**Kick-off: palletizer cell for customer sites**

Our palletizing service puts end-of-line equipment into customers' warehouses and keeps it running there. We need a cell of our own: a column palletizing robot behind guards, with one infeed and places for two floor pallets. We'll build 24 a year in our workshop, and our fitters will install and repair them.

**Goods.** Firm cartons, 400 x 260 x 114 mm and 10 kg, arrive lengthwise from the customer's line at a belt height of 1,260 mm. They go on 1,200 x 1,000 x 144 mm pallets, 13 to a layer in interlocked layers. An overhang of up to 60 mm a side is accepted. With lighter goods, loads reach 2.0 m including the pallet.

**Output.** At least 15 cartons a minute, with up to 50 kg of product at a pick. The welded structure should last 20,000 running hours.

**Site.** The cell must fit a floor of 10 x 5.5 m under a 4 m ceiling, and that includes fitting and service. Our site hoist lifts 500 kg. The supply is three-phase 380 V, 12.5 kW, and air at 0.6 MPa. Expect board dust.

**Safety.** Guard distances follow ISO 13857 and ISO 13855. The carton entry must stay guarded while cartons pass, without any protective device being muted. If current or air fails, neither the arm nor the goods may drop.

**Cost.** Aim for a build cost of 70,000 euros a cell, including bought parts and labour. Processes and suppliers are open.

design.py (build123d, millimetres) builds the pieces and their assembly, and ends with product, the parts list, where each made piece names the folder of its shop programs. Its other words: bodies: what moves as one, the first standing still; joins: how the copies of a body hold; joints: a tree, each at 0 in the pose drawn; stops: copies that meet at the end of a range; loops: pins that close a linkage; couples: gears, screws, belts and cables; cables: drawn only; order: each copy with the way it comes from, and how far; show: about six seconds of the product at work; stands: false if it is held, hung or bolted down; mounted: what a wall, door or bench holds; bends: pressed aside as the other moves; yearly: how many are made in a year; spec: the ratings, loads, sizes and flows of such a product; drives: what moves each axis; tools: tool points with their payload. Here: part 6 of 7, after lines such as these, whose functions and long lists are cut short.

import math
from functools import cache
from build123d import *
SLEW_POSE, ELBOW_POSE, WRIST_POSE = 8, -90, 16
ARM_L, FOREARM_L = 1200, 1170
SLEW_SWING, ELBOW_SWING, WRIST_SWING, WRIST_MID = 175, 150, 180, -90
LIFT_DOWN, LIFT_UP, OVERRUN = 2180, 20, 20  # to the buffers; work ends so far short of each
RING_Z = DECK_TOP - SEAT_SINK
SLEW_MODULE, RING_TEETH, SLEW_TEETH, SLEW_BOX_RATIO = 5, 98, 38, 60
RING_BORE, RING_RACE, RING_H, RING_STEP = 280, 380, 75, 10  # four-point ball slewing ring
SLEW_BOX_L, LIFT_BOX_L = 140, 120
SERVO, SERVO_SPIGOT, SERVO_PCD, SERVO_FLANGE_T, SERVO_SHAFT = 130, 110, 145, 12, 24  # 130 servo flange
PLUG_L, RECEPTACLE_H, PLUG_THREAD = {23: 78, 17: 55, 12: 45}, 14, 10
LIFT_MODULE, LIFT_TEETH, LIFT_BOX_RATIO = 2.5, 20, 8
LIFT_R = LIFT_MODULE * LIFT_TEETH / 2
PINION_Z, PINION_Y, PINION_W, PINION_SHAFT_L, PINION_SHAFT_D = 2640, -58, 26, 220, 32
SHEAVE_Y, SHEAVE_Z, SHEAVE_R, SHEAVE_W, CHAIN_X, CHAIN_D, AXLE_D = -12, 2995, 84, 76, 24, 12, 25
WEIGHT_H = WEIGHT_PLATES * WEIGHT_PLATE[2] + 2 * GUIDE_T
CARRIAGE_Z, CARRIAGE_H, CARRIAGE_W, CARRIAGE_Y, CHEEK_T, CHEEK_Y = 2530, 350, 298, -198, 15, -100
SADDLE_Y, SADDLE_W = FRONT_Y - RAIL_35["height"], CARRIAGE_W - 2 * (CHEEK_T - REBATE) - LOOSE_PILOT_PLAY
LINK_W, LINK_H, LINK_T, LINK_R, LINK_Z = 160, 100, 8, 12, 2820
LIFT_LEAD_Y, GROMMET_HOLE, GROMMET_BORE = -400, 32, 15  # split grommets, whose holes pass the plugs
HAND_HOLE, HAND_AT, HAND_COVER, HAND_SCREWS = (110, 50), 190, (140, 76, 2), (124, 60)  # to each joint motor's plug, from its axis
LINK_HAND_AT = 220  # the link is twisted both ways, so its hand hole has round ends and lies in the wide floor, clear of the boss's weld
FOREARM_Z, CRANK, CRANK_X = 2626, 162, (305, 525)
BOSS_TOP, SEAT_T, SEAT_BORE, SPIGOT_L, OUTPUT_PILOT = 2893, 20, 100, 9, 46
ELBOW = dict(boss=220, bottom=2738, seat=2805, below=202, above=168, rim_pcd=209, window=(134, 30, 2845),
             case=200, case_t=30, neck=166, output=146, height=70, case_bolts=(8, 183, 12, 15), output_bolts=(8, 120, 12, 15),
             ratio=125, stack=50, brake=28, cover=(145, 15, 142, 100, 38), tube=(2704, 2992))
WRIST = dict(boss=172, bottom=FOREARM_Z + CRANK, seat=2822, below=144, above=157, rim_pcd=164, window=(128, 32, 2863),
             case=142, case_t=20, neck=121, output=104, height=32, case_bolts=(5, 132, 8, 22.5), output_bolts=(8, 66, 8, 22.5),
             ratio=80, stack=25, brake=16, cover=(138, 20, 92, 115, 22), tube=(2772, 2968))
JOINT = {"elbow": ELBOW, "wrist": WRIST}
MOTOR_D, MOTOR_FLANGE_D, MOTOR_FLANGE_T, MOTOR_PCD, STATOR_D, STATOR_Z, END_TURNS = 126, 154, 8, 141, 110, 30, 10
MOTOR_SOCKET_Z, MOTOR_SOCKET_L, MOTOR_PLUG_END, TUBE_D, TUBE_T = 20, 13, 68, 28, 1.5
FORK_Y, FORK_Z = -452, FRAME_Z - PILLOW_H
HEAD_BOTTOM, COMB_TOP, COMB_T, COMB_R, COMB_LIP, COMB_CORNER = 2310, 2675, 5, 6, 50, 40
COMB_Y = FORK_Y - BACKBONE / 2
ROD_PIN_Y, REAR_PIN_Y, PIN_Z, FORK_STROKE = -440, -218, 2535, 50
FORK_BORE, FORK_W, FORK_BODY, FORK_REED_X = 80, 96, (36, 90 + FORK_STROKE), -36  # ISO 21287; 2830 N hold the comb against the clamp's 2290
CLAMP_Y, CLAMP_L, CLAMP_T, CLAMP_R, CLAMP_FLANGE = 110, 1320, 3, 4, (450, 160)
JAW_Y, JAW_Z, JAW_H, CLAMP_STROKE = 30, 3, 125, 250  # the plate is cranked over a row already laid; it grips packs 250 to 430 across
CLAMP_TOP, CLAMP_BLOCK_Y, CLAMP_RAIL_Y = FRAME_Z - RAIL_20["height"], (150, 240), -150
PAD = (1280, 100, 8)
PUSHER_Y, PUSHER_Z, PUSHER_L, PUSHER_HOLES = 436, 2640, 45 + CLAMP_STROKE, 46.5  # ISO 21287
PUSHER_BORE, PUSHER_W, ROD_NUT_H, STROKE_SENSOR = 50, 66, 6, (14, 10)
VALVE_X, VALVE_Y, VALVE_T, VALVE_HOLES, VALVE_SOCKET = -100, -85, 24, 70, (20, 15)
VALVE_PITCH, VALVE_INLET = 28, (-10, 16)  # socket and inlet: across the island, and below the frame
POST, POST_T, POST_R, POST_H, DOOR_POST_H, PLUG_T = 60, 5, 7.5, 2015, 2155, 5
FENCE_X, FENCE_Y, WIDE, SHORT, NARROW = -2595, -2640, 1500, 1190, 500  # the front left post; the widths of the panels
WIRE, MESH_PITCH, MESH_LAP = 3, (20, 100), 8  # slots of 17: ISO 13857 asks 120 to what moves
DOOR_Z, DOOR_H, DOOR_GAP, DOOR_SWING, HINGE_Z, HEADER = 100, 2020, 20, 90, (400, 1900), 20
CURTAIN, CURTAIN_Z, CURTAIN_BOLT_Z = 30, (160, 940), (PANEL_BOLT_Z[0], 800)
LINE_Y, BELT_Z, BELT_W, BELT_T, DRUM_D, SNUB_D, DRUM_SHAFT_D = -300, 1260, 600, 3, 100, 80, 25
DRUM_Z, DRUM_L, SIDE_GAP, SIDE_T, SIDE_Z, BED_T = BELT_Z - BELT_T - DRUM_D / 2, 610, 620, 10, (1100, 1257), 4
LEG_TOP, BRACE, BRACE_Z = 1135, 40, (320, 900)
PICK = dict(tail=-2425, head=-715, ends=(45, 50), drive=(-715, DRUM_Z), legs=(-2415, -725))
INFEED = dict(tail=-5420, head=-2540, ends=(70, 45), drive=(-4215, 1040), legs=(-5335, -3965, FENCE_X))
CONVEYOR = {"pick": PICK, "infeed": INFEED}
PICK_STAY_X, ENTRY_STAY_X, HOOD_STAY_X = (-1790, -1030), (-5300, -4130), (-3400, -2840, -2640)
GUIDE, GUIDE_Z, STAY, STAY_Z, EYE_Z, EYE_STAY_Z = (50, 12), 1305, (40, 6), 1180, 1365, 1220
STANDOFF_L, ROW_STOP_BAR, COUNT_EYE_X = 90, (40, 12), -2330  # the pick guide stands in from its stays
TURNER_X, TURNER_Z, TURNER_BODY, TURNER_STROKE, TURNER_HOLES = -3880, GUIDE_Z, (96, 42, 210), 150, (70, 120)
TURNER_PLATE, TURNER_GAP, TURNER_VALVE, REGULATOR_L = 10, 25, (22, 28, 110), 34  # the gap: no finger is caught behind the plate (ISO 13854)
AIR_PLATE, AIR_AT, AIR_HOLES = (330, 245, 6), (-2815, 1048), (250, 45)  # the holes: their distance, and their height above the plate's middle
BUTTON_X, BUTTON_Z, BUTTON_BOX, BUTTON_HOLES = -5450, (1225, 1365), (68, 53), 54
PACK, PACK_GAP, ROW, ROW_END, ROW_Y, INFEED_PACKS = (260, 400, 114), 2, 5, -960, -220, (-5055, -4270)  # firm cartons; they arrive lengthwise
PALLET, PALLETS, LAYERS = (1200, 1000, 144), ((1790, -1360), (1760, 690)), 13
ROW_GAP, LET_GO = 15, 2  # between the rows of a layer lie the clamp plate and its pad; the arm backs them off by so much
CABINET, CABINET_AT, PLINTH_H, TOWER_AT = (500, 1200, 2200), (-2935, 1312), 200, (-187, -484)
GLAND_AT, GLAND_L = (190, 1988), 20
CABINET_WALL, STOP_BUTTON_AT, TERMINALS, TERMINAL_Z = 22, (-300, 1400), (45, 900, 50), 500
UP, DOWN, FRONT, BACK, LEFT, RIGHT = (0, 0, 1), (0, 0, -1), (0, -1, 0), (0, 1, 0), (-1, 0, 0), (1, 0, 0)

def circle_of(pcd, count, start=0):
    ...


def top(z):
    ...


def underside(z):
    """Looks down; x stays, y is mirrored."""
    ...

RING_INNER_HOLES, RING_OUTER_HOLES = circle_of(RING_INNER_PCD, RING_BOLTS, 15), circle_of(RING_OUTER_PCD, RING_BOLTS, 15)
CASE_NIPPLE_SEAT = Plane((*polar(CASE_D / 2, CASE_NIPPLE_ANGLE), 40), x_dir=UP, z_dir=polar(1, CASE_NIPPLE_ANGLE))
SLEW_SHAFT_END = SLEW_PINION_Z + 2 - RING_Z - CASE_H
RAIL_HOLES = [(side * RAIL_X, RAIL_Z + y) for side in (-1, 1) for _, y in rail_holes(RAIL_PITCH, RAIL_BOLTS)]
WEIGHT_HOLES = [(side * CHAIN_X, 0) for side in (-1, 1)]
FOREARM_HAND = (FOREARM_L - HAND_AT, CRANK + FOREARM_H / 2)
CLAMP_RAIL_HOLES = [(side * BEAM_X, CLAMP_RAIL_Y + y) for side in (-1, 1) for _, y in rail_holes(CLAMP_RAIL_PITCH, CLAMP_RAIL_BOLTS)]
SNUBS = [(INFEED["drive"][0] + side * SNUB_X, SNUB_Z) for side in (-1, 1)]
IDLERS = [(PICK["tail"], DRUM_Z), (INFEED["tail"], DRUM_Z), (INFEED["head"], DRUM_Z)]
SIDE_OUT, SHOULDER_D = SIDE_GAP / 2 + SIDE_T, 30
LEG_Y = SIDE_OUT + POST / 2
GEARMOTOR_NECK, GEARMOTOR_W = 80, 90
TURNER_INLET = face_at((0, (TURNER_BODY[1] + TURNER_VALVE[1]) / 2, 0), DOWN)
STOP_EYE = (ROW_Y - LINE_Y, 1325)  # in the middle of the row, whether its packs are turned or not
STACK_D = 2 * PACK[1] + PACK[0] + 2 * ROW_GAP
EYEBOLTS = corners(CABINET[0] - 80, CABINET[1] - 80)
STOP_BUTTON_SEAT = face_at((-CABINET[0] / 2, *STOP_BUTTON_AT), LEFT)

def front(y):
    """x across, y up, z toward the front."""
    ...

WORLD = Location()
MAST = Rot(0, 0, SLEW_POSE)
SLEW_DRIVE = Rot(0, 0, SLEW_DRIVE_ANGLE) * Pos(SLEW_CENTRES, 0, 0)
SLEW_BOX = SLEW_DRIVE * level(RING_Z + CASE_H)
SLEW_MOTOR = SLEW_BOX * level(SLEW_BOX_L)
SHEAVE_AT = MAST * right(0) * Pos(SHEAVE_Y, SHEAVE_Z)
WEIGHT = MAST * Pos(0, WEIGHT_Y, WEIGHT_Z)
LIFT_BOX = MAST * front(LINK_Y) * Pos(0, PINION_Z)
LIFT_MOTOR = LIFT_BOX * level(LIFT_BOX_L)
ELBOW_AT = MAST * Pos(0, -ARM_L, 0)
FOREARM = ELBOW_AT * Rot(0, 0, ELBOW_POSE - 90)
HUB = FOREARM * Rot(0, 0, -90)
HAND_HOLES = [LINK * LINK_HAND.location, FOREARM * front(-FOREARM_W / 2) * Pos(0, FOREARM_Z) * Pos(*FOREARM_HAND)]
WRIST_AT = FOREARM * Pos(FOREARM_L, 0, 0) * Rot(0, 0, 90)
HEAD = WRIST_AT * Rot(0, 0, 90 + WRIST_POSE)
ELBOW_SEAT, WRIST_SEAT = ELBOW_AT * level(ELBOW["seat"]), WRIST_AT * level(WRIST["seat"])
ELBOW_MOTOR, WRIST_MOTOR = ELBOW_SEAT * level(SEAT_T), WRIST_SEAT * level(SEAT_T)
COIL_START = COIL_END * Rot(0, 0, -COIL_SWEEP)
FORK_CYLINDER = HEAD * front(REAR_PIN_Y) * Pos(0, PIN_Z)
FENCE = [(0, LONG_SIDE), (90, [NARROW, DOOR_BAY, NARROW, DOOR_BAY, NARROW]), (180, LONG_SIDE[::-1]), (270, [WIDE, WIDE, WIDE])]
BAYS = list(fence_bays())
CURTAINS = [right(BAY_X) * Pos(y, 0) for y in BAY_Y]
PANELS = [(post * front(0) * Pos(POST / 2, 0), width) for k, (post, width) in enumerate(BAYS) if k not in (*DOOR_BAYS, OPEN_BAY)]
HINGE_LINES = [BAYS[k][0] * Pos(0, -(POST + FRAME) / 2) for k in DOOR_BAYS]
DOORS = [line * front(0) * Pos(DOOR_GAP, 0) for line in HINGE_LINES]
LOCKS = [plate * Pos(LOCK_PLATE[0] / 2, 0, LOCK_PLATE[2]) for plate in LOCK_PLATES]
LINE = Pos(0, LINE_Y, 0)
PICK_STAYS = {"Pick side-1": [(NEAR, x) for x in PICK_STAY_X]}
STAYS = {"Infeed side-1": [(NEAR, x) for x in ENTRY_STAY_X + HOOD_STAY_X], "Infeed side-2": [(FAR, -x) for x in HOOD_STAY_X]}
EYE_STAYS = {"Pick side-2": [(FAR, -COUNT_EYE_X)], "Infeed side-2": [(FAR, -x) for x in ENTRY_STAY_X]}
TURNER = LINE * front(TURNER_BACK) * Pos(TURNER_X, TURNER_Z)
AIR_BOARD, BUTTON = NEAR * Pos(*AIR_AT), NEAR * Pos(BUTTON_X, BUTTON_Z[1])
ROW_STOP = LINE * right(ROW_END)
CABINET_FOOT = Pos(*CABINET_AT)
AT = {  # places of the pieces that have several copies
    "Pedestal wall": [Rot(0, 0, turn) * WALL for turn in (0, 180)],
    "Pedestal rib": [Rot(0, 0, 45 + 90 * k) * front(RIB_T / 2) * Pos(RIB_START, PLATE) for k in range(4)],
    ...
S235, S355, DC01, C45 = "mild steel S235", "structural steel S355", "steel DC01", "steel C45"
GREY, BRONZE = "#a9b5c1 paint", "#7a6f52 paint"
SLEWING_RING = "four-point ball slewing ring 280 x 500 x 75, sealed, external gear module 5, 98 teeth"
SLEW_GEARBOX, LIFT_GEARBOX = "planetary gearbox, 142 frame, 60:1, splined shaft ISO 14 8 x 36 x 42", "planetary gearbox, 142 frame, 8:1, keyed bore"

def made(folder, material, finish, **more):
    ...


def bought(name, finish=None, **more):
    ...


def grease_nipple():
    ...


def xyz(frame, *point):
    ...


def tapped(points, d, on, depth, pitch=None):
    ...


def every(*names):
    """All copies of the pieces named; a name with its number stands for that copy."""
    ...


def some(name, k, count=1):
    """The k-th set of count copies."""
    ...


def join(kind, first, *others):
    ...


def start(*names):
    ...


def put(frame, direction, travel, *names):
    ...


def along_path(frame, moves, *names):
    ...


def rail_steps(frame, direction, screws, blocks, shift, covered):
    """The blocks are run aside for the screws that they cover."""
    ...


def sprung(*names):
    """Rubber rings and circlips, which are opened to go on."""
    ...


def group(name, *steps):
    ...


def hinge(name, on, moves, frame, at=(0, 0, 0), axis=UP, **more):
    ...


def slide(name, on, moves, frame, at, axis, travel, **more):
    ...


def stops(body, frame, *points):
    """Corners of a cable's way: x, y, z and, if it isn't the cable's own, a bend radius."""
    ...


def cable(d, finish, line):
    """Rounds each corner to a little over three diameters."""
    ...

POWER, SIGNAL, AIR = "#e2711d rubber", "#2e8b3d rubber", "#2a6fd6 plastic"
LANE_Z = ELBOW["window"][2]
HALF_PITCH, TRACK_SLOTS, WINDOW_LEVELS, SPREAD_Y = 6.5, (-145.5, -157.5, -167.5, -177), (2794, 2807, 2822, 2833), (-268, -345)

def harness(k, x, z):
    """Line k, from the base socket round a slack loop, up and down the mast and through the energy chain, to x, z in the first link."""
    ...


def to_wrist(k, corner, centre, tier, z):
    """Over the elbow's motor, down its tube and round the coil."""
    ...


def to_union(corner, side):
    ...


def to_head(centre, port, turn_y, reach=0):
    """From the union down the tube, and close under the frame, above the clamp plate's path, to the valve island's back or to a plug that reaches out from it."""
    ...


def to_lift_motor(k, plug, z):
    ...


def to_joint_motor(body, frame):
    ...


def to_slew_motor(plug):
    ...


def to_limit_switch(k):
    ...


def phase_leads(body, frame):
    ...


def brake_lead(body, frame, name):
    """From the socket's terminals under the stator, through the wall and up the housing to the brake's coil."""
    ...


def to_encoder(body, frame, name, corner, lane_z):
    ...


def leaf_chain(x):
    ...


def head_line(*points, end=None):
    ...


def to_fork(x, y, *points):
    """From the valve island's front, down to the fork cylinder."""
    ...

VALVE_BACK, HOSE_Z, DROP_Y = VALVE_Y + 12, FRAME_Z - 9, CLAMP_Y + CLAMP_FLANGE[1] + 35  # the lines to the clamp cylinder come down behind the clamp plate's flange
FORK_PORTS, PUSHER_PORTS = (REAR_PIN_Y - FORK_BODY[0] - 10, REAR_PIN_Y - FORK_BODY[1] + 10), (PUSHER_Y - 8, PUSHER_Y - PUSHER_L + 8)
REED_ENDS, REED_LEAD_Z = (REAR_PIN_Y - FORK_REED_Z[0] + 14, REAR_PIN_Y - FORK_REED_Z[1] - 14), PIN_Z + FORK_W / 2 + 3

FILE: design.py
# Supply: 3 x 380 V, 25 A (12.5 kW) to the cabinet's isolator, 32 A breaker and filter. These, the drives, the fused 24 V supply and the
# safety controller are left out; the robot's cables end at the two base sockets. Each motor is earthed by its cable's fourth core, the base by its own screw.
#   560 V DC link, 18 A: four servo drives with safe torque off, safe speed and safe position, and a shared braking resistor.
#     slew   3 kW     6.5 A, 10 A peak   4 x 2.5 mm2 and brake pair, 10 mm; encoder 6 mm
#     lift   4 kW     8.5 A, 25 A peak   4 x 4 mm2 and brake pair, 12 mm; encoder 6 mm
#     elbow  2 kW     4.5 A, 12 A peak   4 x 1.5 mm2 and brake pair, 10 mm; encoder 6 mm
#     wrist  0.75 kW  1.8 A, 5.5 A peak  4 x 0.75 mm2 and brake pair, 8 mm; encoder 6 mm
#   5 V, 0.2 A from each drive: its encoder.
#   24 V, 10 A: four brakes (0.9 A at most each, from the drives' brake outputs).
#     PLC: five valve coils, two reed switches, the clamp's pressure switch and its stroke sensor (6 mm head cable); the turner's valve; the eyes
#       at the entry, the turner, the row's fifth pack and the row stop (4 mm); tower and fan. The infeed stops when the row's packs, five or three,
#       are counted in and the first is at the stop; the arm lifts only when the stroke sensor reads the row's depth.
#     Safety controller, two channels each: four stop buttons, two door locks (5 mm), the light curtain, the lift's two end zone switches,
#       the exhaust valve and its pressure switch (4 mm).
#   380 V, 1.1 A each: two inverters with safe torque off for the conveyors' motors, 4 x 1.5 mm2, 9 mm.
#   Air, 0.6 MPa: from the air unit to the turner's regulator, and through the base socket and an 8 mm hose to the valve island; 6 mm hoses to the cylinders.
#     With current or air gone, the 5/3 valves centre, and their check valves and the vent valve shut: the jaws stop where they are, and the head keeps its row.
#   A stop button, an open door or a broken curtain brakes all six drives and then cuts their torque; the four brakes fall in,
#     the valves' coils are cut and the exhaust valve vents the supply. The cell restarts only from the cabinet.
#   Packs enter through the hood, above the curtain, so no beam is ever blanked or muted. In the 850 behind the bay the head is held to 250 mm/s,
#     and no lower or nearer than at the pick. There, the jaws are 420 from the top beam; 200 ms to a standstill ask 400 (ISO 13855, 14 resolution).
#   Safe position works out arm, open head and load from the four safety encoders, and brakes early enough for them to stand inside CELL_ZONE and
#     PICK_ZONE. It keeps the lift drive out of BARRED_SLEW below BARRED_LIFT. In each end zone the lift is held to 250 mm/s.
#   The lines that pass the slew are PUR robot cable and hose, for 180 degrees of twist a metre and flexing at 5 diameters' radius.
#     The head's cable and hose end on each side of the wrist's rotary union.
CABLES = [
    cable(10, POWER, to_slew_motor(0)),
    cable(6, SIGNAL, to_slew_motor(1)),
    cable(12, POWER, to_lift_motor(0, 0, 2812)),
    cable(10, POWER, [*harness(1, HALF_PITCH, WINDOW_LEVELS[0]), *stops("arm", MAST, (HALF_PITCH, LIFT_LEAD_Y - 60, WINDOW_LEVELS[0])), *to_joint_motor("arm", ELBOW_MOTOR)]),
    cable(8, AIR, [*to_wrist(2, (-44, 58), (-5, 5), 1, 2678), *to_union((-56, 44), -1)]),
    cable(6, SIGNAL, to_lift_motor(3, 1, WINDOW_LEVELS[1])),
    cable(6, "grey rubber", [*to_wrist(4, (-58, 44), (-5, -5), 3, 2678), *to_union((-44, 56), 1)]),
    cable(8, POWER, [*to_wrist(5, (44, 58), (5, 5), 0, 2664), *to_joint_motor("forearm", WRIST_MOTOR)]),
    cable(6, SIGNAL, [*harness(6, -HALF_PITCH, LANE_Z + 9), *to_encoder("arm", ELBOW_AT, "elbow", 52, LANE_Z + 9)]),
    cable(6, SIGNAL, [*to_wrist(7, (58, 44), (5, -5), 2, 2664), *to_encoder("forearm", WRIST_AT, "wrist", 51, WRIST["window"][2])]),
    cable(8, AIR, to_head((-4, -4), VALVE_INLET, 25)),
    cable(6, "grey rubber", to_head((4, 4), VALVE_SOCKET, 4, RECEPTACLE_H + PLUG_L[12] - PLUG_THREAD)),
    *phase_leads("arm", ELBOW_MOTOR),
    *phase_leads("forearm", WRIST_MOTOR),
    cable(3, "black rubber", brake_lead("arm", ELBOW_MOTOR, "elbow")),
    cable(3, "black rubber", brake_lead("forearm", WRIST_MOTOR, "wrist")),
    *[cable(4, "black rubber", to_limit_switch(k)) for k in (0, 1)],
    *[cable(6, AIR, to_fork(x, y, (x, y, PIN_Z), (-FORK_W / 2, y, PIN_Z))) for x, y in zip((-80, -95), FORK_PORTS)],
    *[cable(3, "black rubber", to_fork(x, y + out, (FORK_REED_X, y + out, REED_LEAD_Z), (FORK_REED_X, y, REED_LEAD_Z)))
      for x, y, out in zip((-60, -68), REED_ENDS, (30, -30))],
    cable(6, AIR, head_line((-140, VALVE_BACK, HOSE_Z), (-140, DROP_Y, HOSE_Z), (-70, PUSHER_PORTS[0], HOSE_Z - 20), (-70, PUSHER_PORTS[0], PUSHER_Z),
                            (-PUSHER_W / 2, PUSHER_PORTS[0], PUSHER_Z))),
    cable(6, AIR, head_line((-132, VALVE_BACK, HOSE_Z), (-132, 120, HOSE_Z), (-60, DROP_Y, HOSE_Z), (-60, DROP_Y, PUSHER_Z), (-60, PUSHER_PORTS[1], PUSHER_Z),
                            (-PUSHER_W / 2, PUSHER_PORTS[1], PUSHER_Z))),
    cable(3, "black rubber", head_line((-125, VALVE_BACK, HOSE_Z + 3), (-125, 90, HOSE_Z + 3), (0, DROP_Y, HOSE_Z + 3), (0, DROP_Y, PUSHER_Z + PUSHER_W / 2 + STROKE_SENSOR[1]))),
    *[cable(CHAIN_D, "blackened steel", leaf_chain(x)) for x, _ in WEIGHT_HOLES],
]


# ---- Joins and order of assembly


def joint_joins(j):
    """Frameless motors are bonded; their bearings are pressed on the shaft."""
    return [*join("glue", f"{j} stator", f"{j} motor housing"), *join("glue", f"{j} rotor", f"{j} motor shaft"),
            *join("press", f"{j} bearing inner", f"{j} motor shaft"), *join("clamp", f"{j} encoder ring", f"{j} motor shaft"),
            *join("snap", f"{j} motor plug", f"{j} motor socket"),
            *join("weld", f"{j} cover shell", f"{j} cover rim", f"{j} cover lid"), *join("weld", f"{j} cover lid", f"{j} cover dome"),
            *join("weld", f"{j} cover shell-1", f"{j} cover shell-2")]


def cover_steps(j):
    return [group(f"{j} cover", start(f"{j} cover rim"), *[put(WORLD, UP, 160, part) for part in every(f"{j} cover shell", f"{j} cover lid", f"{j} cover dome")]),
            put(WORLD, UP, 130, f"@{j} cover"), put(WORLD, UP, 30, f"{j} cover screw")]


def joint_steps(j, frame, hand_at, hand_z, out):
    """The plug comes through the hand hole; out leads from the box's middle out of it."""
    back, down = hand_at - (MOTOR_D + MOTOR_PLUG_END) / 2, MOTOR_SOCKET_Z + SEAT_T + JOINT[j.lower()]["seat"] - hand_z
    return [
        put(frame, DOWN, 150, f"{j} reducer", f"{j} reducer output", f"{j} reducer input"), put(frame, DOWN, 120, f"{j} reducer screw"),
        group(f"{j} motor", start(f"{j} motor housing"), put(frame, UP, 120, f"{j} stator"),
              group(f"{j} spindle", start(f"{j} motor shaft"), put(frame, UP, 150, f"{j} rotor"),
                    put(frame, DOWN, 60, f"{j} bearing inner-1", f"{j} bearing outer-1"), put(frame, UP, 80, f"{j} bearing inner-2", f"{j} bearing outer-2")),
              put(frame, UP, 200, f"@{j} spindle"), put(frame, UP, 80, f"{j} end shield"), put(frame, UP, 40, f"{j} shield screw"),
              put(frame, UP, 80, f"{j} brake", f"{j} brake disc"), put(frame, UP, 60, f"{j} brake screw"),
              put(frame, UP, 40, f"{j} encoder", f"{j} encoder ring"), put(frame, UP, 40, f"{j} encoder screw"),
              put(frame, BACK, 30, f"{j} motor socket"), sprung(f"{j} motor seal")),
        put(frame, UP, 150, f"@{j} motor"), put(frame, UP, 180, f"{j} motor screw"),
        along_path(frame, [(0, back, 0), (0, 0, -down), out], f"{j} motor plug"),
    ]


WALLS = ("Pedestal wall", "Socket wall", "Grommet wall")
SIDES, SKINS = ("Mast left side", "Mast right side"), ("Forearm top", "Forearm bottom")
ROBOT_JOINS = [  # MAG fillet and corner welds; the motor covers' are TIG. The link tube's ends are welded through, under a fillet of 8 with ground toes
    *join("weld", "Base plate", *WALLS, "Pedestal rib", "Harness post"), *join("weld", "Deck", *WALLS, "Collar", "Slew post"),
    *join("weld", "Mast foot", "Mast front", "Mast back", *SIDES, "Slew dog", "Weight rest"), *join("weld", "Mast front", *SIDES, "Harness duct"),
    *join("weld", "Mast back", *SIDES), *join("weld", "Cover bridge", *SIDES),
    *join("weld", "Carriage plate", "Left cheek", "Right cheek"), *join("weld", "Link tube", "Link flange", "Elbow boss"),
    *[w for side in ("Forearm side", "Forearm hatch side") for w in join("weld", side, *SKINS, "Elbow hub", "Wrist boss")],
    *join("weld", "Elbow hub", *SKINS), *join("weld", "Wrist boss", *SKINS),
    *join("weld", "Backbone", "Comb", "Fork arm", "Fork lever"), *join("weld", "Fork shaft", "Fork arm", "Fork lever"),
    *join("weld", "Clamp plate", "Clamp rib", "Push bar", "Jaw tube", "Jaw gusset"), *join("weld", "Push bar", "Clamp rib"), *join("weld", "Jaw tube", "Jaw gusset"),
    *join("press", "Sheave", "Sheave bearing outer"), *join("press", "Pinion shaft", "Pinion bearing inner"),
    *join("press", "Saddle", "Cheek dowel"), *join("press", "Tool flange", "Flange dowel"), *join("press", "Carriage plate", "Root dowel"),
    *join("press", "Left cheek", *some("Cheek dowel", 0, 2)), *join("press", "Right cheek", *some("Cheek dowel", 1, 2)), *join("press", "Stop sleeve", "Stop pin"),
    *join("glue", "Slot lip-1", "Left front cover"), *join("glue", "Slot lip-2", "Right front cover"), *join("glue", "Grip pad", "Clamp plate"),
    *join("glue", "Side lip-1", "Left front cover"), *join("glue", "Side lip-2", "Right front cover"),
    *join("glue", "Elbow cable tube", "Coil drum"), *join("press", "Elbow hub", "Hub bush"),
    *join("glue", "Wrist cable tube", "Tool flange"), *join("clamp", "Rotary union barrel", "Wrist cable tube"),
    *joint_joins("Elbow"), *joint_joins("Wrist"),
]
ROBOT_ORDER = [  # screws are set with medium threadlocker; chains, cables and hoses go in before the covers close
    group("base weldment", start("Base plate"), put(WORLD, UP, 100, "Pedestal wall"), put(WORLD, UP, 100, "Socket wall", "Grommet wall"),
          put(WORLD, UP, 100, "Pedestal rib", "Harness post"), put(WORLD, UP, 100, "Deck"), put(WORLD, UP, 120, "Collar"), put(WORLD, BACK, 50, "Slew post")),
    put(WORLD, UP, 300, "@base weldment"),
    put(WORLD, LEFT, 60, "Base socket"), put(WORLD, LEFT, 40, "Socket screw", "Earth screw"), sprung("Base grommet"),
    put(WORLD, BACK, 60, "Base cable clip"), put(WORLD, BACK, 80, "Base clip screw"),
    put(WORLD, UP, 150, "Slewing ring inner", "Slewing ring outer"), put(WORLD, UP, 120, "Inner ring screw"),
    group("slew drive", start("Gear case"), put(WORLD, UP, 120, "Slew gearbox", "Slew gearbox output", "Slew gearbox input"),
          put(WORLD, UP, 160, "Slew gearbox screw"), put(SLEW_DRIVE * CASE_NIPPLE_SEAT.location, UP, 20, "Case nipple"), put(WORLD, DOWN, 100, "Slew pinion"),
          put(WORLD, DOWN, 30, "End washer"), put(WORLD, DOWN, 50, "Pinion bolt")),
    put(WORLD, UP, 150, "@slew drive"), put(WORLD, UP, 150, "Gear case screw"),
    group("mast",
          group("mast weldment", start("Mast foot"), put(WORLD, UP, 100, "Slew dog", "Weight rest"), put(WORLD, UP, 100, "Mast front"), put(MAST, BACK, 100, "Harness duct"),
                put(MAST, LEFT, 100, "Mast left side"), put(MAST, RIGHT, 100, "Mast right side"), put(MAST, BACK, 100, "Mast back"), along_path(MAST, [(0, 0, 50), (0, -150, 0)], "Cover bridge")),
          start("@mast weldment"), put(MAST, FRONT, 150, "Lift rail", "Lift block"),
          *rail_steps(MAST, FRONT, "Rail screw", "Lift block", (0, 0, -420), [k for k, (_, z) in enumerate(RAIL_HOLES) if z > CARRIAGE_Z - 5]),
          put(MAST, FRONT, 150, "Rack"), put(MAST, FRONT, 150, "Rack screw"),
          put(MAST, FRONT, 150, "Stop block"), put(MAST, FRONT, 150, "Stop screw"),
          put(WORLD, UP, 20, "Buffer-1", "Buffer-2"), put(WORLD, DOWN, 20, "Buffer-3", "Buffer-4"),
          put(MAST, LEFT, 40, "Limit switch"), sprung("Mast grommet")),
    put(WORLD, UP, 100, "@mast"), put(WORLD, UP, 80, "Foot screw"), put(WORLD, UP, 20, "Ring nipple"),
    put(MAST, BACK, 250, "Mast cable clip"), put(MAST, BACK, 260, "Mast clip bolt"),
    put(WORLD, BACK, 60, "Stop pin"), along_path(WORLD, [(0, -27, 0), (0, 0, 40), (0, 100, 0)], "Stop sleeve"),
    put(WORLD, UP, 80, "Slew motor", "Slew motor rotor"), put(WORLD, UP, 250, "Slew motor screw"),
    along_path(SLEW_MOTOR, [(0, 0, -20), (0, 60, 0)], "Power plug-1", "Encoder plug-1"),
    group("counterweight", start("Weight guide-1"), *[put(WORLD, UP, 50, plate) for plate in every("Weight plate")], put(WORLD, UP, 50, "Weight guide-2"),
          put(WORLD, UP, 20, *some("Weight washer", 1, 2)), put(WORLD, UP, 20, "Setting nut"), put(WORLD, UP, 420, "Weight anchor"),
          put(WORLD, DOWN, 50, *some("Weight washer", 0, 2)), put(WORLD, DOWN, 50, "Weight nut")),
    put(WORLD, UP, 2850, "@counterweight"),
    group("sheave", start("Sheave"), put(MAST, LEFT, 40, "Sheave bearing inner-1", "Sheave bearing outer-1"),
          put(MAST, RIGHT, 40, "Sheave bearing inner-2", "Sheave bearing outer-2")),
    put(WORLD, UP, 220, "@sheave"), put(WORLD, UP, 150, "Axle sleeve"), put(MAST, RIGHT, 280, "Sheave axle"), put(WORLD, UP, 100, "Sleeve screw"),
    group("saddle", start("Pinion shaft"), put(MAST, FRONT, 200, "Pinion bearing inner", "Pinion bearing outer"), sprung("Pinion circlip"),
          put(WORLD, UP, 20, "Lift key"), put(MAST, FRONT, 220, "Saddle"), put(MAST, BACK, 80, "Bearing retainer"), put(MAST, BACK, 80, "Retainer screw"),
          put(MAST, BACK, 40, "Chain lug"), put(MAST, FRONT, 50, "Lug screw"), put(WORLD, UP, 20, "Anchor nut"), put(WORLD, UP, 60, "Carriage anchor"),
          put(MAST, BACK, 30, "Grease pipe")),
    put(MAST, FRONT, 200, "@saddle"), put(MAST, FRONT, 80, "Block screw"),
    put(MAST, FRONT, 100, "Energy chain", "Energy chain bracket"), put(MAST, FRONT, 80, "Moving end screw"),
    group("left cover", start("Left front cover"), put(MAST, BACK, 80, "Slot lip-1")),
    group("right cover", start("Right front cover"), put(MAST, BACK, 80, "Slot lip-2")),
    along_path(MAST, [(0, 0, 20), (0, -200, 0)], "@left cover"), along_path(MAST, [(0, 0, 20), (0, -200, 0)], "@right cover"),
    put(MAST, FRONT, 30, "Front cover screw"), put(MAST, LEFT, 30, "Fixed end screw", "Side lip-1"), put(MAST, RIGHT, 30, "Side lip-2"),
    group("first link",
          group("carriage weldment", start("Carriage plate"), put(MAST, BACK, 50, "Left cheek", "Right cheek")),
          group("link weldment", start("Link flange"), put(MAST, FRONT, 50, "Link tube"), put(MAST, FRONT, 90, "Elbow boss")),
          start("@carriage weldment"), put(MAST, FRONT, 30, "Root dowel"), put(MAST, FRONT, 40, "@link weldment"), put(MAST, FRONT, 80, "Root screw"),
          put(MAST, BACK, 120, "Plough"), put(MAST, BACK, 120, "Plough screw"), sprung("Link grommet")),
    put(MAST, FRONT, 220, "@first link"),
    put(MAST, LEFT, 50, *some("Cheek dowel", 0, 2), "Left cheek screw", *every("Saddle nipple")[:3]),
    put(MAST, RIGHT, 50, *some("Cheek dowel", 1, 2), "Right cheek screw", *every("Saddle nipple")[3:]),
    put(MAST, FRONT, 100, "Lift gearbox", "Lift gearbox output", "Lift gearbox input"), put(MAST, FRONT, 150, "Lift gearbox screw"),
    put(MAST, FRONT, 80, "Lift motor", "Lift motor rotor"), put(MAST, FRONT, 290, "Lift motor screw"),
    *[along_path(MAST, [(0, 20, 0), (side * 150, 0, 0)], plug) for side, plug in ((-1, "Power plug-2"), (1, "Encoder plug-2"))],
    *joint_steps("Elbow", ELBOW_AT, LINK_HAND_AT, LINK_Z, (0, 0, -LINK_H)),
    group("forearm",
          group("forearm weldment", start("Elbow hub"), put(FOREARM, RIGHT, 60, "Forearm bottom"), put(FOREARM, RIGHT, 60, "Wrist boss"),
                put(WORLD, UP, 60, "Forearm top"), put(FOREARM, FRONT, 60, "Forearm hatch side"), put(FOREARM, BACK, 60, "Forearm side")),
          start("@forearm weldment"), put(WORLD, UP, 30, "Hub bush"),
          *[along_path(HUB, [(-30, 0, 0), (0, 0, -60)], part) for part in ("Coil clip-2", "Coil clip screw-2")]),
    put(WORLD, DOWN, 400, "@forearm"), put(WORLD, DOWN, 150, "Hub screw"),
    put(WORLD, UP, 60, "Holder standoff"), put(WORLD, UP, 30, "Tube holder"), put(WORLD, UP, 30, "Holder screw"),
    group("coil", start("Coil drum"), put(WORLD, UP, 60, "Elbow cable tube"), put(COIL_START, RIGHT, 30, "Coil clip-1"), put(COIL_START, RIGHT, 30, "Coil clip screw-1")),
    put(WORLD, DOWN, 400, "@coil"), *[put(place, UP, 20, screw) for place, screw in zip(AT["Tube set screw"], every("Tube set screw"))],
    *joint_steps("Wrist", WRIST_AT, HAND_AT, FOREARM_Z + FOREARM_HAND[1], (-120, 0, 0)),
    group("flange", start("Tool flange"), put(WORLD, UP, 50, "Wrist cable tube"), put(WORLD, DOWN, 30, "Flange dowel")),
    put(WORLD, DOWN, 200, "@flange"), put(WORLD, DOWN, 60, "Flange screw"),
    put(WORLD, UP, 60, "Union standoff"), put(WORLD, UP, 90, "Rotary union barrel", "Rotary union stem"), put(WORLD, UP, 30, "Union screw"),
    group("head", start("Head frame"), put(WORLD, DOWN, 50, "Clamp rail", "Clamp block"),
          *rail_steps(HEAD, DOWN, "Clamp rail screw", "Clamp block", (0, -180, 0), [k for k, (_, y) in enumerate(CLAMP_RAIL_HOLES) if CLAMP_Y <= y < CLAMP_BLOCK_Y[1]]),
          put(WORLD, DOWN, 50, "Valve island"), put(WORLD, DOWN, 60, "Valve screw"), put(HEAD, BACK, 30, "Valve plug"),
          put(WORLD, DOWN, 50, "Cylinder hanger"), put(WORLD, UP, 60, "Hanger screw"),
          group("fork",
                group("fork weldment", start("Backbone"), put(HEAD, FRONT, 80, "Comb"), put(HEAD, BACK, 60, "Fork lever"), put(WORLD, UP, 40, "Fork arm"),
                      put(HEAD, RIGHT, 460, "Fork shaft")),
                start("@fork weldment"), put(HEAD, RIGHT, 60, "Pillow block-1", "Pillow insert-1"), put(HEAD, LEFT, 60, "Pillow block-2", "Pillow insert-2"),
                put(HEAD, BACK, 80, "Insert screw-1"), put(HEAD, FRONT, 80, "Insert screw-2")),
          put(WORLD, DOWN, 80, "@fork"), put(WORLD, DOWN, 35, "Pillow screw"),
          put(WORLD, DOWN, 100, "Fork cylinder", "Fork cylinder rod", "Fork reed switch"), put(HEAD, RIGHT, 110, "Rear pin", "Rod pin"),
          put(WORLD, DOWN, 25, "Rear pin clip", "Rod pin clip"),
          group("clamp",
                group("clamp weldment", start("Clamp plate"), put(HEAD, BACK, 170, "Clamp rib"), put(HEAD, BACK, 170, "Push bar"),
                      put(HEAD, FRONT, 60, "Jaw tube"), along_path(HEAD, [(0, 0, 40), (0, -120, 0)], "Jaw gusset")),
                start("@clamp weldment"), put(HEAD, FRONT, 20, "Grip pad")),
          put(WORLD, DOWN, 50, "@clamp"), put(WORLD, DOWN, 20, "Clamp screw"),
          group("pusher", start("Clamp clevis"), put(HEAD, FRONT, 30, "Clamp cylinder", "Clamp cylinder rod"), put(HEAD, BACK, 50, "Cylinder screw"),
                put(HEAD, BACK, 80, "Pusher bracket"), put(HEAD, RIGHT, 70, "Clamp pin"), put(HEAD, BACK, 30, "Clamp pin clip"), put(HEAD, FRONT, 40, "Rod nut-1")),
          put(HEAD, BACK, 380, "@pusher"), put(WORLD, UP, 50, "Bracket screw"), put(HEAD, FRONT, 30, "Rod nut-2")),
    put(WORLD, DOWN, 100, "@head"), along_path(HEAD, [(0, 0, -80), (800, 0, 0)], "Head screw"),
    *cover_steps("Elbow"), *cover_steps("Wrist"),
    put(WORLD, DOWN, 20, "Hub cover"), put(WORLD, DOWN, 30, "Hub cover screw"),
    *[put(hole, UP, 20, *some(name, k, count)) for k, hole in enumerate(HAND_HOLES) for name, count in (("Hand cover", 1), ("Hand cover screw", 4))],
    put(WORLD, UP, 30, "Mast cap"), put(WORLD, UP, 40, "Cap screw"), put(MAST, BACK, 20, "Hatch cover"), put(MAST, BACK, 30, "Hatch screw"),
]

# ---- Axes and drives

SLEW_STAGE = RING_TEETH / SLEW_TEETH
LIFT_DEGREES = math.degrees(1 / LIFT_R)  # of the pinion, for each millimetre of lift
ROBOT_JOINTS = [
    hinge("slew", "base", "mast", WORLD, (0, 0, RING_Z + RING_H / 2), range=[-SLEW_SWING - SLEW_POSE, SLEW_SWING - SLEW_POSE]),
    hinge("slew pinion", "base", "slew pinion", SLEW_BOX),
    hinge("slew rotor", "base", "slew rotor", SLEW_MOTOR),
    slide("lift", "mast", "arm", MAST, (0, SADDLE_Y, PINION_Z), UP, [-LIFT_DOWN, LIFT_UP]),
    hinge("lift pinion", "arm", "lift pinion", LIFT_BOX),
    hinge("lift rotor", "arm", "lift rotor", LIFT_MOTOR),
    slide("counterweight", "mast", "counterweight", WEIGHT, (0, 0, WEIGHT_H / 2), UP, [-LIFT_UP, LIFT_DOWN]),
    hinge("sheave", "mast", "sheave", SHEAVE_AT),
    hinge("elbow", "arm", "forearm", ELBOW_SEAT, (0, 0, -16), range=[-ELBOW_SWING - ELBOW_POSE, ELBOW_SWING - ELBOW_POSE]),
    hinge("elbow rotor", "arm", "elbow rotor", ELBOW_MOTOR),
    hinge("wrist", "forearm", "head", WRIST_SEAT, (0, 0, -16), range=[WRIST_MID + side * WRIST_SWING - WRIST_POSE for side in (-1, 1)]),
    hinge("wrist rotor", "forearm", "wrist rotor", WRIST_MOTOR),
    hinge("fork", "head", "fork", HEAD, (0, FORK_Y, FORK_Z), LEFT),
    hinge("fork cylinder", "head", "fork barrel", HEAD, (0, REAR_PIN_Y, PIN_Z), LEFT),
    slide("fork stroke", "fork barrel", "fork rod", FORK_CYLINDER, (0, 0, FORK_BODY[1]), UP, [0, FORK_STROKE]),
    slide("clamp", "head", "clamp", HEAD, (0, sum(CLAMP_BLOCK_Y) / 2, CLAMP_TOP), FRONT, [0, CLAMP_STROKE]),
]
ROBOT_COUPLES = [
    {"follows": "slew pinion", "drive": "slew", "ratio": -SLEW_STAGE, "between": ["Slew pinion-1", "Slewing ring outer-1"]},
    {"follows": "slew rotor", "drive": "slew pinion", "ratio": SLEW_BOX_RATIO, "between": ["Slew gearbox input-1", "Slew gearbox output-1"], "unit": True},
    {"follows": "lift pinion", "drive": "lift", "ratio": LIFT_DEGREES, "between": ["Pinion shaft-1", "Rack-1"]},
    {"follows": "lift rotor", "drive": "lift pinion", "ratio": LIFT_BOX_RATIO, "between": ["Lift gearbox input-1", "Lift gearbox output-1"], "unit": True},
    {"follows": "counterweight", "drive": "lift", "ratio": -1, "cable": True},
    {"follows": "elbow rotor", "drive": "elbow", "ratio": -ELBOW["ratio"], "between": ["Elbow reducer input-1", "Elbow reducer output-1"], "unit": True},
    {"follows": "wrist rotor", "drive": "wrist", "ratio": -WRIST["ratio"], "between": ["Wrist reducer input-1", "Wrist reducer output-1"], "unit": True},
]

# Rated: motor torque x ratio x efficiency (0.9 slew, 0.93 lift, 0.8 elbow, 0.73 wrist).
# Peaks are the drives' torque limits, set to what motors and gearing bear. Air at 0.6 MPa; rated is the rod side, peak the full bore.
ROBOT_DRIVES = [
    {"joint": "slew", "by": ["Slew motor-1", "Slew motor rotor-1"], "rated": 1320, "peak": 2000, "speed": 115, "brake": True},
    {"joint": "lift", "by": ["Lift motor-1", "Lift motor rotor-1"], "rated": 3780, "peak": 9000, "speed": 980, "brake": True},
    {"joint": "elbow", "by": ["Elbow stator-1", "Elbow rotor-1"], "rated": 640, "peak": 1700, "speed": 144, "brake": True},
    {"joint": "wrist", "by": ["Wrist stator-1", "Wrist rotor-1"], "rated": 140, "peak": 390, "speed": 225, "brake": True},
    {"joint": "fork stroke", "by": ["Fork cylinder-1", "Fork cylinder rod-1"], "rated": 2830, "peak": 3010, "speed": 200},
    {"joint": "clamp", "by": ["Clamp cylinder-1", "Clamp cylinder rod-1"], "rated": 1050, "peak": 1170, "speed": 400},
]

# ---- The cell round the robot

YELLOW, BLACK, PALE, DARK, BLUE = "#d9aa2b paint", "#1b1a16 paint", "#c3ccd6 paint", "#2d2d2d paint", "#3c3ce8 plastic"
GATE_HINGE = "weld-on gate hinge 100, pin 12, with 90 degree stop"
GUARD_LOCK = "guard-locking safety switch 24 V 5 W, two channels, with request button and emergency stop"
LIGHT_CURTAIN = "safety light curtain type 4, 24 V 6 W, 14 resolution, 750 high, 20 ms"
MESH = f"welded wire mesh {MESH_PITCH[0]} x {MESH_PITCH[1]} x {WIRE}, cut to size"
BELT = "PVC conveyor belt 600 x 3, with K10 V-guide and hinge lacing"
TURNER_AIR = f"guided pneumatic cylinder 25 x 150, rods extended by {TURNER_GAP}, with flow controls and direct-acting solenoid valve 24 V 2 W"
STOP_BOX = "emergency stop button in its box, two NC contacts"
GEARMOTOR = "AC motor 400 V 0.37 kW with worm gearbox, 93 rpm, hollow shaft 25, output flange"
END_ROLLER = f"conveyor roller {DRUM_D} x {DRUM_L} with K10 groove and ball bearings, axle 20 tapped M10"
SNUB_ROLLER = f"conveyor roller {SNUB_D} x {DRUM_L} with ball bearings, axle 20 tapped M10"
ENCLOSURE = "floor-standing enclosure 1200 x 500 x 2000, IP54, with plinth and filter"
SIGNAL_TOWER = "signal tower 50 mm, 24 V 3 W, three lamps"
AXLE_THREADS = [*tapped([(0, 0)], 10, top(SIDE_GAP / 2), 20), *tapped([(0, 0)], 10, underside(-SIDE_GAP / 2), 20)]
CABINET_THREADS = [*tapped(EYEBOLTS + [TOWER_AT], 12, top(CABINET[2]), CABINET_WALL), *tapped([(0, 0)], 22, STOP_BUTTON_SEAT, CABINET_WALL, pitch=1)]
DOOR_NAMES = ("near door", "far door")
SIZE_NAMES = {WIDE: "Wide", SHORT: "Short", NARROW: "Narrow"}


def panel_parts(k):
    width = PANELS[k][1]
    n = [w for _, w in PANELS[:k]].count(width)
    return some("Panel stile", k, 2), some(f"{SIZE_NAMES[width]} rail", n, 3), some(f"{SIZE_NAMES[width]} mesh", n)


def door_parts(k):
    return some("Hinge stile", k) + some("Lock stile", k), some("Door rail", k, 3), some("Door mesh", k)


def frame_joins(stiles, rails, mesh):
    return [w for stile in stiles for w in join("weld", stile, *rails)] + join("weld", mesh[0], rails[0], rails[2])


def frame_steps(frame, stiles, rails, mesh):
    return [start(stiles[0]), put(frame, UP, 50, *rails), put(frame, UP, 50, stiles[1]), put(frame, UP, 50, *mesh)]


def panel_steps(k):
    frame, screws = PANELS[k][0], some("Panel screw", k, 4)
    return [group(f"panel {k + 1}", *frame_steps(frame, *panel_parts(k))), put(frame, DOWN, 60, f"@panel {k + 1}"),
            along_path(frame, [(45, 0, 0), (0, 0, -60)], *screws[:2]), along_path(frame, [(-45, 0, 0), (0, 0, -60)], *screws[2:])]


def conveyor_joins(name):
    legs, sides = every(f"{name} leg"), every(f"{name} side")
    return [*[[brace, legs[k // 2 * 2 + i], "weld"] for k, brace in enumerate(every(f"{name} cross brace")) for i in (0, 1)],
            *[[brace, legs[k // 2 + i], "weld"] for k, brace in enumerate(every(f"{name} long brace")) for i in (0, 2)],
            *[[leg, sides[k % 2], "weld"] for k, leg in enumerate(legs)], *[[bed, side, "weld"] for bed, side in zip(every(f"{name} bed"), sides)],
            *join("weld", f"{name} bearer", f"{name} bed", *sides)]


def plugs_of(*names):
    return [f"Tube plug-{ON_FEET.index(post) + 1}" for post in every(*names)]


def from_both_sides(name):
    return [put(WORLD, side, 30, *some(name, k, len(AT[name]) // 2)) for k, side in enumerate((FRONT, BACK))]


def conveyor_steps(name, feet, extras, *last):
    return [group(f"{name} stand", start(f"{name} side-1"), put(WORLD, BACK, 50, f"{name} bearer"), put(WORLD, BACK, 50, f"{name} side-2"), put(WORLD, UP, 50, f"{name} bed"),
                  put(WORLD, DOWN, 100, f"{name} leg"), put(WORLD, DOWN, 1000, f"{name} cross brace", f"{name} long brace"),
                  put(WORLD, DOWN, 30, *feet), put(WORLD, UP, 100, *extras), *last),
            put(WORLD, UP, 100, f"@{name} stand"),
            *[along_path(WORLD, [(0, 0, 40), (0, side * 200, 0)], *plugs_of(f"{name} leg")[k::2]) for k, side in enumerate((-1, 1))]]


ON_FEET = every("Fence post", "Bay post", "Door post", "Pick leg", "Infeed leg")
FOOT_OF = dict(zip(ON_FEET, every("Foot plate")))
feet_of = lambda name: [FOOT_OF[c] for c in every(name)]
SIDE_OF = {stay: side for name, stays in (("Pick stay", PICK_STAYS), ("Guide stay", STAYS), ("Eye stay", EYE_STAYS))
           for stay, side in zip(every(name), [side for side, places in stays.items() for _ in places])}
stays_of = lambda name: [stay for stay, side in SIDE_OF.items() if side.startswith(name)]
CELL_JOINS = [
    *[[post, foot, "weld"] for post, foot in FOOT_OF.items()], *[[cap, post, "press"] for cap, post in zip(every("Tube plug"), ON_FEET)],
    *[w for k in range(len(PANELS)) for w in frame_joins(*panel_parts(k))],
    *[w for k in (0, 1) for hinge_post, lock_post in [some("Door post", k, 2)] for w in (
        *frame_joins(*door_parts(k)), *join("weld", f"Door header-{k + 1}", hinge_post, lock_post), *join("weld", lock_post, f"Lock plate-{k + 1}"),
        *join("weld", hinge_post, *some("Hinge leaf", k, 2)), *join("weld", f"Hinge stile-{k + 1}", *some("Hinge eye", k, 2)),
        *join("crimp", f"Lock stile-{k + 1}", *some("Rivet nut", k, 2)))],
    *join("weld", "Bay rail", "Bay post"), *conveyor_joins("Pick"), *conveyor_joins("Infeed"),
    *[[stay, side, "weld"] for stay, side in SIDE_OF.items()], *join("weld", "Row stop", "Pick side"),
    *join("weld", "Infeed side-1", "Air plate", "Button stay"), *join("weld", "Infeed side-2", "Turner shelf"), *join("press", "Paddle", "Paddle bush"),
    *[[lug, side, "weld"] for lug, side in zip(every("Jack lug"), every("Pick side", "Infeed side"))],
    *[[pack, "Pick belt-1" if k < ROW else "Infeed belt-1", "rests"] for k, pack in enumerate(every("Pack"))], ["Stack-1", "Pallet-2", "rests"],
]
CELL_ORDER = [
    *conveyor_steps("Infeed", feet_of("Infeed leg"), [*stays_of("Infeed"), "Turner shelf", "Button stay", *some("Jack lug", 1, 2)],
                    put(WORLD, FRONT, 100, "Air plate")),
    put(WORLD, DOWN, 250, "Snub roller", "Snub roller axle"),
    along_path(WORLD, [(0, 0, -90), (-300, 0, 0), (0, 0, 70), (0, -900, 0)], "Drive drum-2"),
    put(WORLD, UP, 150, "End roller-2", "End roller axle-2", "End roller-3", "End roller axle-3"),
    put(WORLD, UP, 30, *feet_of("Bay post")), put(WORLD, UP, 100, "Bay post"), put(WORLD, RIGHT, 100, "Bay rail"),
    put(WORLD, RIGHT, 120, "Bay screen"), put(WORLD, RIGHT, 30, "Screen washer"), put(WORLD, RIGHT, 30, "Screen screw"),
    *conveyor_steps("Pick", feet_of("Pick leg"), [*stays_of("Pick"), "Row stop", *some("Jack lug", 0, 2)]),
    put(WORLD, RIGHT, 150, "Drive drum-1"), put(WORLD, UP, 150, "End roller-1", "End roller axle-1"),
    put(WORLD, FRONT, 40, "Near roller bolt"), put(WORLD, BACK, 40, "Far roller bolt"),
    put(WORLD, BACK, 60, "Flange bearing", "Flange insert"), put(WORLD, BACK, 40, "Bearing bolt"),
    put(WORLD, FRONT, 200, "Pick gearmotor", "Infeed gearmotor", "Gearmotor output"),
    *[along_path(WORLD, [(0, -30, 0), (80 if k % 2 else -80, 0, 0), (0, 0, 350)], *some("Gearmotor bolt", k, 2)) for k in range(4)],
    {"put": every("Pick belt", "Infeed belt"), "in_place": "threaded"},
    *[along_path(WORLD, [(35, 0, 0), (0, side * 60, 0)], *every("Jack screw")[k::2]) for k, side in enumerate((-1, 1))],
    along_path(WORLD, [(0, 0, -300), (0, -900, 0)], "Nip guard"), along_path(WORLD, [(0, 0, -5), (-450, 0, 0)], "Tail guard"), put(WORLD, DOWN, 30, "Guard screw"),
    put(WORLD, UP, 30, "Transfer plate"), put(WORLD, UP, 30, "Transfer screw"),
    put(WORLD, UP, 30, "Cover spacer"), put(WORLD, UP, 120, "End cover"), put(WORLD, UP, 30, "End cover screw"),
    along_path(WORLD, [(0, 0, 60), (0, -150, 0)], "Drive cover"), put(WORLD, FRONT, 30, "Drive cover screw"),
    group("pick guide", start("Pick guide"), put(WORLD, FRONT, 20, "Standoff")), put(WORLD, UP, 80, "@pick guide"),
    put(WORLD, UP, 120, "Infeed guide", "Entry guide", "Throat guide"), put(WORLD, FRONT, 30, "Near guide screw"), put(WORLD, BACK, 30, "Far guide screw"),
    put(WORLD, UP, 80, "Funnel"), put(WORLD, FRONT, 40, "Funnel screw"),
    *from_both_sides("Hood standoff"), put(WORLD, UP, 200, "Hood"), *from_both_sides("Hood washer"), *from_both_sides("Hood screw"),
    put(WORLD, UP, 60, "Turner cylinder", "Turner rod"), put(WORLD, DOWN, 30, "Turner screw"),
    put(WORLD, UP, 60, "Paddle"), put(WORLD, FRONT, 60, "Paddle bush"), put(WORLD, FRONT, 70, "Paddle screw"), put(WORLD, BACK, 30, "Turner regulator"),
    put(WORLD, FRONT, 40, "Air unit", "Button box", "Infeed stop button"), put(WORLD, FRONT, 100, "Air unit screw", "Button box screw"),
    *[put(place, UP, 30, eye) for place, eye in zip(AT["Photo eye"], every("Photo eye"))],
    put(WORLD, UP, 30, *feet_of("Fence post"), *feet_of("Door post")), put(WORLD, UP, 100, "Fence post", "Door post"),
    put(WORLD, UP, 100, "Door header"), put(WORLD, RIGHT, 60, "Lock plate"), put(WORLD, UP, 40, *plugs_of("Fence post", "Bay post", "Door post")),
    put(WORLD, RIGHT, 60, "Hinge leaf", "Hinge eye"),
    *[step for k in (0, 1) for step in (group(DOOR_NAMES[k], *frame_steps(DOORS[k], *door_parts(k))), put(WORLD, RIGHT, 80, f"@{DOOR_NAMES[k]}"))],
    *[step for k in range(len(PANELS)) for step in panel_steps(k)],
    put(WORLD, LEFT, 60, "Top screen"), put(WORLD, LEFT, 30, "Top screen washer"), put(WORLD, LEFT, 30, "Top screen screw"),
    put(WORLD, RIGHT, 60, "Door lock", "Door stop button"), put(WORLD, RIGHT, 70, "Lock screw"),
    put(WORLD, RIGHT, 30, "Rivet nut"), put(WORLD, RIGHT, 60, "Door handle"), put(WORLD, RIGHT, 70, "Handle screw"),
    along_path(WORLD, [(-100, 0, 0), (0, 0, 1400)], "Escape lever"),
    put(WORLD, RIGHT, 40, "Curtain sender", "Curtain receiver"), put(WORLD, RIGHT, 50, "Curtain screw"),
    put(WORLD, LEFT, 200, "Plinth", "Cabinet"), put(WORLD, UP, 40, "Eyebolt"), put(WORLD, LEFT, 40, "Stop button"),
    put(WORLD, UP, 40, "Signal tower", "Green lamp", "Amber lamp", "Red lamp"),
    put(WORLD, UP, 200, "Pallet"), put(WORLD, UP, 100, "Stack"), *[put(WORLD, UP, 130, pack) for pack in every("Pack")],
]
CELL_MOUNTED = every("Foot plate", "Plinth", "Pallet")
ROLLERS = {"pick drum": PICK["drive"], "infeed drum": INFEED["drive"], **dict(zip(("pick tail", "infeed tail", "infeed head"), IDLERS)),
           **dict(zip(("first snub", "second snub"), SNUBS))}
CELL_JOINTS = [
    *[hinge(name, "base", name, LINE * front(0), (*at, 0), DOWN) for name, at in ROLLERS.items()],
    slide("turner", "base", "turner", TURNER, (0, 0, TURNER_BODY[2]), UP, [0, TURNER_STROKE]),
    *[hinge(name, "base", name, line, (0, 0, HINGE_Z[0]), DOWN, range=[0, DOOR_SWING], holds_by="hand") for name, line in zip(DOOR_NAMES, HINGE_LINES)],
]
CELL_COUPLES = [
    {"follows": "pick tail", "drive": "pick drum", "between": ["End roller-1", "Drive drum-1"], "belt": "Pick belt-1"},
    *[{"follows": name, "drive": "infeed drum", "between": [roller, "Drive drum-2"], "belt": "Infeed belt-1", "crossed": "snub" in name}
      for name, roller in zip(list(ROLLERS)[3:], every("End roller")[1:] + every("Snub roller"))],
]
CELL_DRIVES = [{"joint": f"{name.lower()} drum", "by": [f"{name} gearmotor-1", f"Gearmotor output-{k + 1}"], "rated": 29, "peak": 58, "speed": 560}
               for k, name in enumerate(("Pick", "Infeed"))]
CELL_DRIVES += [{"joint": "turner", "by": ["Turner cylinder-1", "Turner rod-1"], "rated": 56, "peak": 74, "speed": 250}]  # at 0.15 MPa

CABINET_BACK, DUCT_Y, NEAR_Y = CABINET_AT[0] + CABINET[0] / 2, LINE_Y + LEG_Y + POST / 2 + 6, LINE_Y - SIDE_OUT - 110
EYE_END = SIDE_OUT + STAY[1] + 40


def from_cabinet(k, y, *points):
    """Out of the plinth and along the floor to y."""
    x = CABINET_BACK - 40 - 12 * k
    return stops("base", WORLD, (x, CABINET_AT[1] - CABINET[1] / 2 + 3, 20), (x, y, 20), *[(x if p[0] is None else p[0], *p[1:]) for p in points])


def along_infeed(k, x, *points):
    z = BRACE_Z[1] + 140 - 8 * k
    return from_cabinet(k, DUCT_Y, (None, DUCT_Y, z), (x, DUCT_Y, z), *[(x, y, height or z) for y, height in points])


def along_pick(k, x, *points):
    """It lies on the conveyors' sides, and passes the screen with them."""
    y, z = LINE_Y + SIDE_OUT + 5, LEG_TOP - 3 + 8 * k
    return from_cabinet(k, DUCT_Y, (None, DUCT_Y, z), (INFEED["legs"][-1], y, z), (x, y, z), *[(x, across, height or z) for across, height in points])


def to_near_side(k, x, y, z):
    return from_cabinet(k, NEAR_Y, (x, NEAR_Y, z), (x, y, z))


def to_curtain(k):
    x, y, _ = xyz(CURTAINS[k], 0, 0, CURTAIN / 2)
    return from_cabinet(k, y + 90, (x, y + 90, 20), (x, y, 20), (x, y, CURTAIN_Z[0]))


def to_gearmotor(name):
    """Across the stand, under the motor and into its terminal box."""
    y, low, z = LINE_Y - SIDE_OUT - GEARMOTOR_NECK - GEARMOTOR_W / 2, BRACE_Z[1] + 26, CONVEYOR[name]["drive"][1] + 25
    return [(LINE_Y + SIDE_OUT + (5 if name == "pick" else -20), low), (y - 95, low), (y - 95, z), (y - 35, z)]


def to_lock(k):
    """Outside the fence's top rails, and over the far door's header."""
    out, z, lock = POST / 2 + 4, GLAND_AT[1] + 4 - 8 * k, Vector(xyz(LOCKS[k], 0, 65, 20))
    (x1, y1), tall = xyz(BAYS[len(FENCE[0][1]) + len(FENCE[1][1])][0], 0, 0, 0)[:2], DOOR_POST_H + PLUG_T + 4
    far_y = xyz(LOCKS[1], 20, 0, 0)[1]
    over = [] if k else [(x1 + out, far_y, z), (x1 + out, far_y, tall), (x1 + out, lock.Y + 200, tall)]
    x0 = CABINET_AT[0] + GLAND_AT[0]
    return stops("base", WORLD, (x0, CABINET_AT[1] + CABINET[1] / 2 + GLAND_L, z), (x0, y1 + out, z), (x1 + out, y1 + out, z), *over,
                 (x1 + out, lock.Y, z - 60), (lock.X, lock.Y, lock.Z + 200), tuple(lock))


def to_terminals(*points):
    x, y, z = points[-1]
    strip = CABINET[0] / 2 - CABINET_WALL - TERMINALS[0] + 15
    return stops("base", CABINET_FOOT, *points, (strip, y, z), (strip, y, TERMINAL_Z + TERMINALS[2] / 2))


_, TURNER_END, TURNER_PORT_Z = xyz(TURNER * TURNER_INLET.location, 0, 0, REGULATOR_L)
_, COIL_Y, COIL_Z = xyz(TURNER, 0, TURNER_BODY[1] / 2 + TURNER_VALVE[1], 20)
AIR_OUT, BUTTON_LEAD = xyz(AIR_BOARD, -110, AIR_HOLES[1], AIR_PLATE[2] + 34), xyz(BUTTON, 0, -BUTTON_BOX[0] / 2, STAY[1] + BUTTON_BOX[1] / 2)
CABLES += [
    *[cable(4, "red rubber", to_terminals((18 - CABINET[0] / 2, STOP_BUTTON_AT[0] + channel, STOP_BUTTON_AT[1]))) for channel in (-4, 4)],
    cable(5, "grey rubber", to_terminals((*TOWER_AT, CABINET[2] - 20), (*TOWER_AT, CABINET[2] - 100), (TOWER_AT[0], -400, CABINET[2] - 100))),
    *[cable(4, "black rubber", to_curtain(k)) for k in (0, 1)],
    cable(9, "grey rubber", along_pick(2, PICK["drive"][0] - 150, *to_gearmotor("pick"))),
    cable(4, "black rubber", along_pick(3, ROW_END + 80, (LINE_Y + SIDE_OUT + 15, STOP_EYE[1]), (LINE_Y + STOP_EYE[0], STOP_EYE[1]))
          + stops("base", ROW_STOP, (*STOP_EYE, ROW_STOP_BAR[1] + 40))),
    cable(4, "black rubber", along_pick(4, COUNT_EYE_X, (DUCT_Y + 20, None), (DUCT_Y + 20, EYE_Z), (LINE_Y + EYE_END, EYE_Z))),
    cable(4, "black rubber", to_near_side(5, *xyz(AIR_BOARD, -28, AIR_HOLES[1] + 60, AIR_PLATE[2] + 54))),
    cable(4, "black rubber", along_infeed(6, TURNER_X + 20, (TURNER_END + 70, None), (TURNER_END + 70, COIL_Z + 25))
          + stops("base", WORLD, (TURNER_X, COIL_Y, COIL_Z + 25), (TURNER_X, COIL_Y, COIL_Z))),
    cable(6, AIR, stops("base", WORLD, AIR_OUT, (TURNER_X, *AIR_OUT[1:]), (TURNER_X, TURNER_END + 45, AIR_OUT[2]),
                        (TURNER_X, TURNER_END + 45, TURNER_PORT_Z), (TURNER_X, TURNER_END, TURNER_PORT_Z))),
    *[cable(4, "black rubber", along_infeed(k, x, (DUCT_Y + 20, EYE_Z), (LINE_Y + EYE_END, EYE_Z))) for k, x in zip((9, 7), ENTRY_STAY_X)],
    cable(9, "grey rubber", along_infeed(8, INFEED["drive"][0] + 150, *to_gearmotor("infeed"))),
    cable(4, "red rubber", along_infeed(10, BUTTON_X, (BUTTON_LEAD[1], None), BUTTON_LEAD[1:])),
    *[cable(5, "#d9aa2b rubber", to_lock(k)) for k in (0, 1)],
]

# ---- One cycle: a row from the pick conveyor to the empty pallet. The clamp pushes the row onto the comb's lips and squeezes it there.
# The rows of a layer are laid toward the comb's side: the flat clamp plate stands against the row before, and the comb swings out over free room.
# To let go, the clamp is vented and stays where it is, without force. When its pressure switch has dropped, the comb opens, and the arm
# backs the pad off the row and lifts. The clamp runs back only above the layer, so it never has to stop in mid-stroke.


def reach(x, y, z, side=1):
    """Joint values that put the wrist over x, y, with the head along x and its lower edge at z.
    At the pallet the elbow is bent anticlockwise (side 1), so that the lift drive keeps clear of the slew motor."""
    fold = side * math.acos((x * x + y * y - ARM_L ** 2 - FOREARM_L ** 2) / (2 * ARM_L * FOREARM_L))
    slew = math.degrees(math.atan2(x, -y) - math.atan2(FOREARM_L * math.sin(fold), ARM_L + FOREARM_L * math.cos(fold)))
    elbow = math.degrees(fold)
    return {"slew": round(slew - SLEW_POSE, 2), "elbow": round(elbow - ELBOW_POSE, 2), "wrist": round(-90 - slew - elbow - WRIST_POSE, 2),
            "lift": z - HEAD_BOTTOM}


PICK_AT = (ROW_END - CLAMP_L / 2 - 10, ROW_Y - PACK[1] / 2 - COMB_LIP - COMB_Y - 5)
PLACE_AT, CARRY_Z, GRIP = (PALLETS[0][0], PALLETS[0][1] + STACK_D / 2 - PACK[1] - COMB_Y), 1650, JAW_Y - PAD[2] - COMB_Y - PACK[1]
# The head enters and leaves the pick zone endwise, and passes the mast with the arm folded. Only over the near pallet has the arm room to stretch and change its bend.
BEFORE_PICK, BEFORE_MAST, BEFORE_PALLET = (-1300, -150), (400, -1250), (1450, -1300)
SHOW = [
    {"move": {**reach(*BEFORE_PICK, HEAD_BOTTOM, -1), "pick drum": 400, "infeed drum": 400, "turner": TURNER_STROKE}, "seconds": 1},
    {"move": {**reach(*PICK_AT, CARRY_Z, -1), "pick drum": 700, "infeed drum": 700}, "seconds": 0.7},
    {"move": {"lift": BELT_Z + 0.5 - HEAD_BOTTOM, "turner": 0}, "seconds": 0.5},
    {"move": {"clamp": GRIP - COMB_LIP - 8}, "seconds": 0.3},
    {"move": {"lift": CARRY_Z - HEAD_BOTTOM}, "seconds": 0.5},
    {"move": {**reach(*BEFORE_PICK, CARRY_Z, -1), "clamp": GRIP}, "seconds": 0.3},
    {"move": {**reach(*BEFORE_MAST, CARRY_Z, -1), "pick drum": 1000, "infeed drum": 1000}, "seconds": 0.7},
    {"move": reach(*BEFORE_PALLET, CARRY_Z, -1), "seconds": 0.4},
    {"move": {**reach(*PLACE_AT, CARRY_Z), "pick drum": 1400, "infeed drum": 1400}, "seconds": 1},
    {"move": {"lift": OVERRUN - LIFT_DOWN}, "seconds": 1.5},
    {"move": {"fork stroke": FORK_STROKE}, "seconds": 0.4},
    {"move": reach(PLACE_AT[0], PLACE_AT[1] + LET_GO, HEAD_BOTTOM + OVERRUN - LIFT_DOWN), "seconds": 0.1},
    {"move": {"lift": 700 - LIFT_DOWN}, "seconds": 0.7},
    {"move": {"clamp": 0, "fork stroke": 0}, "seconds": 0.4},
]

PIECES = {
    # Base and slew drive
    "Base plate": made("base_plate", S355, GREY),
    "Pedestal wall": made("pedestal_wall", S355, GREY),
    "Socket wall": made("socket_wall", S355, GREY),
    "Grommet wall": made("grommet_wall", S355, GREY),
    "Pedestal rib": made("pedestal_rib", S355, GREY),
    "Harness post": made("harness_post", S235, GREY),
    "Deck": made("deck", S355, GREY),
    "Collar": made("collar", S235, GREY),
    "Slew post": made("slew_post", S355, GREY),
    "Stop pin": bought("ISO4017 M20x45"),
    "Stop sleeve": bought("polyurethane sleeve 20 x 27 x 23", "#c9a227 plastic", material="TPU"),
    "Base socket": bought("modular industrial connector, size 24B bulkhead, coded, 500 V 40 A, with air module", "grey paint", material="aluminium", grams=450),
    "Socket screw": bought("ISO4762 M4x16"),
    "Earth screw": bought("ISO4762 M6x12"),
    "Base grommet": bought("split cable grommet 32 x 12", "black rubber", material="rubber"),
    "Base cable clip": bought("cable clamp DIN 3015-1, group 5, for 32, with cover plate", "black plastic", material="PP", grams=130),
    "Base clip screw": bought("ISO4762 M6x70"),
    "Slewing ring inner": bought(SLEWING_RING, "steel", material="steel", grams=25000),
    "Slewing ring outer": bought(SLEWING_RING, "steel", material="steel", grams=32000, threads=tapped(RING_OUTER_HOLES, 12, top(RING_H), 30)),
    "Inner ring screw": bought("ISO4762 M12x70"),
    "Gear case": made("gear_case", S355, GREY),
    "Case nipple": grease_nipple(),
    "Gear case screw": bought("ISO4762 M10x110"),
    "Slew gearbox": bought(SLEW_GEARBOX, GREY, material="steel", grams=11000, threads=tapped(circle_of(SERVO_PCD, 4, 45), 8, top(SLEW_BOX_L), 18)),
    "Slew gearbox output": bought(SLEW_GEARBOX, "steel", material="steel", grams=5000, threads=tapped([(0, 0)], 12, underside(SLEW_SHAFT_END), 28)),
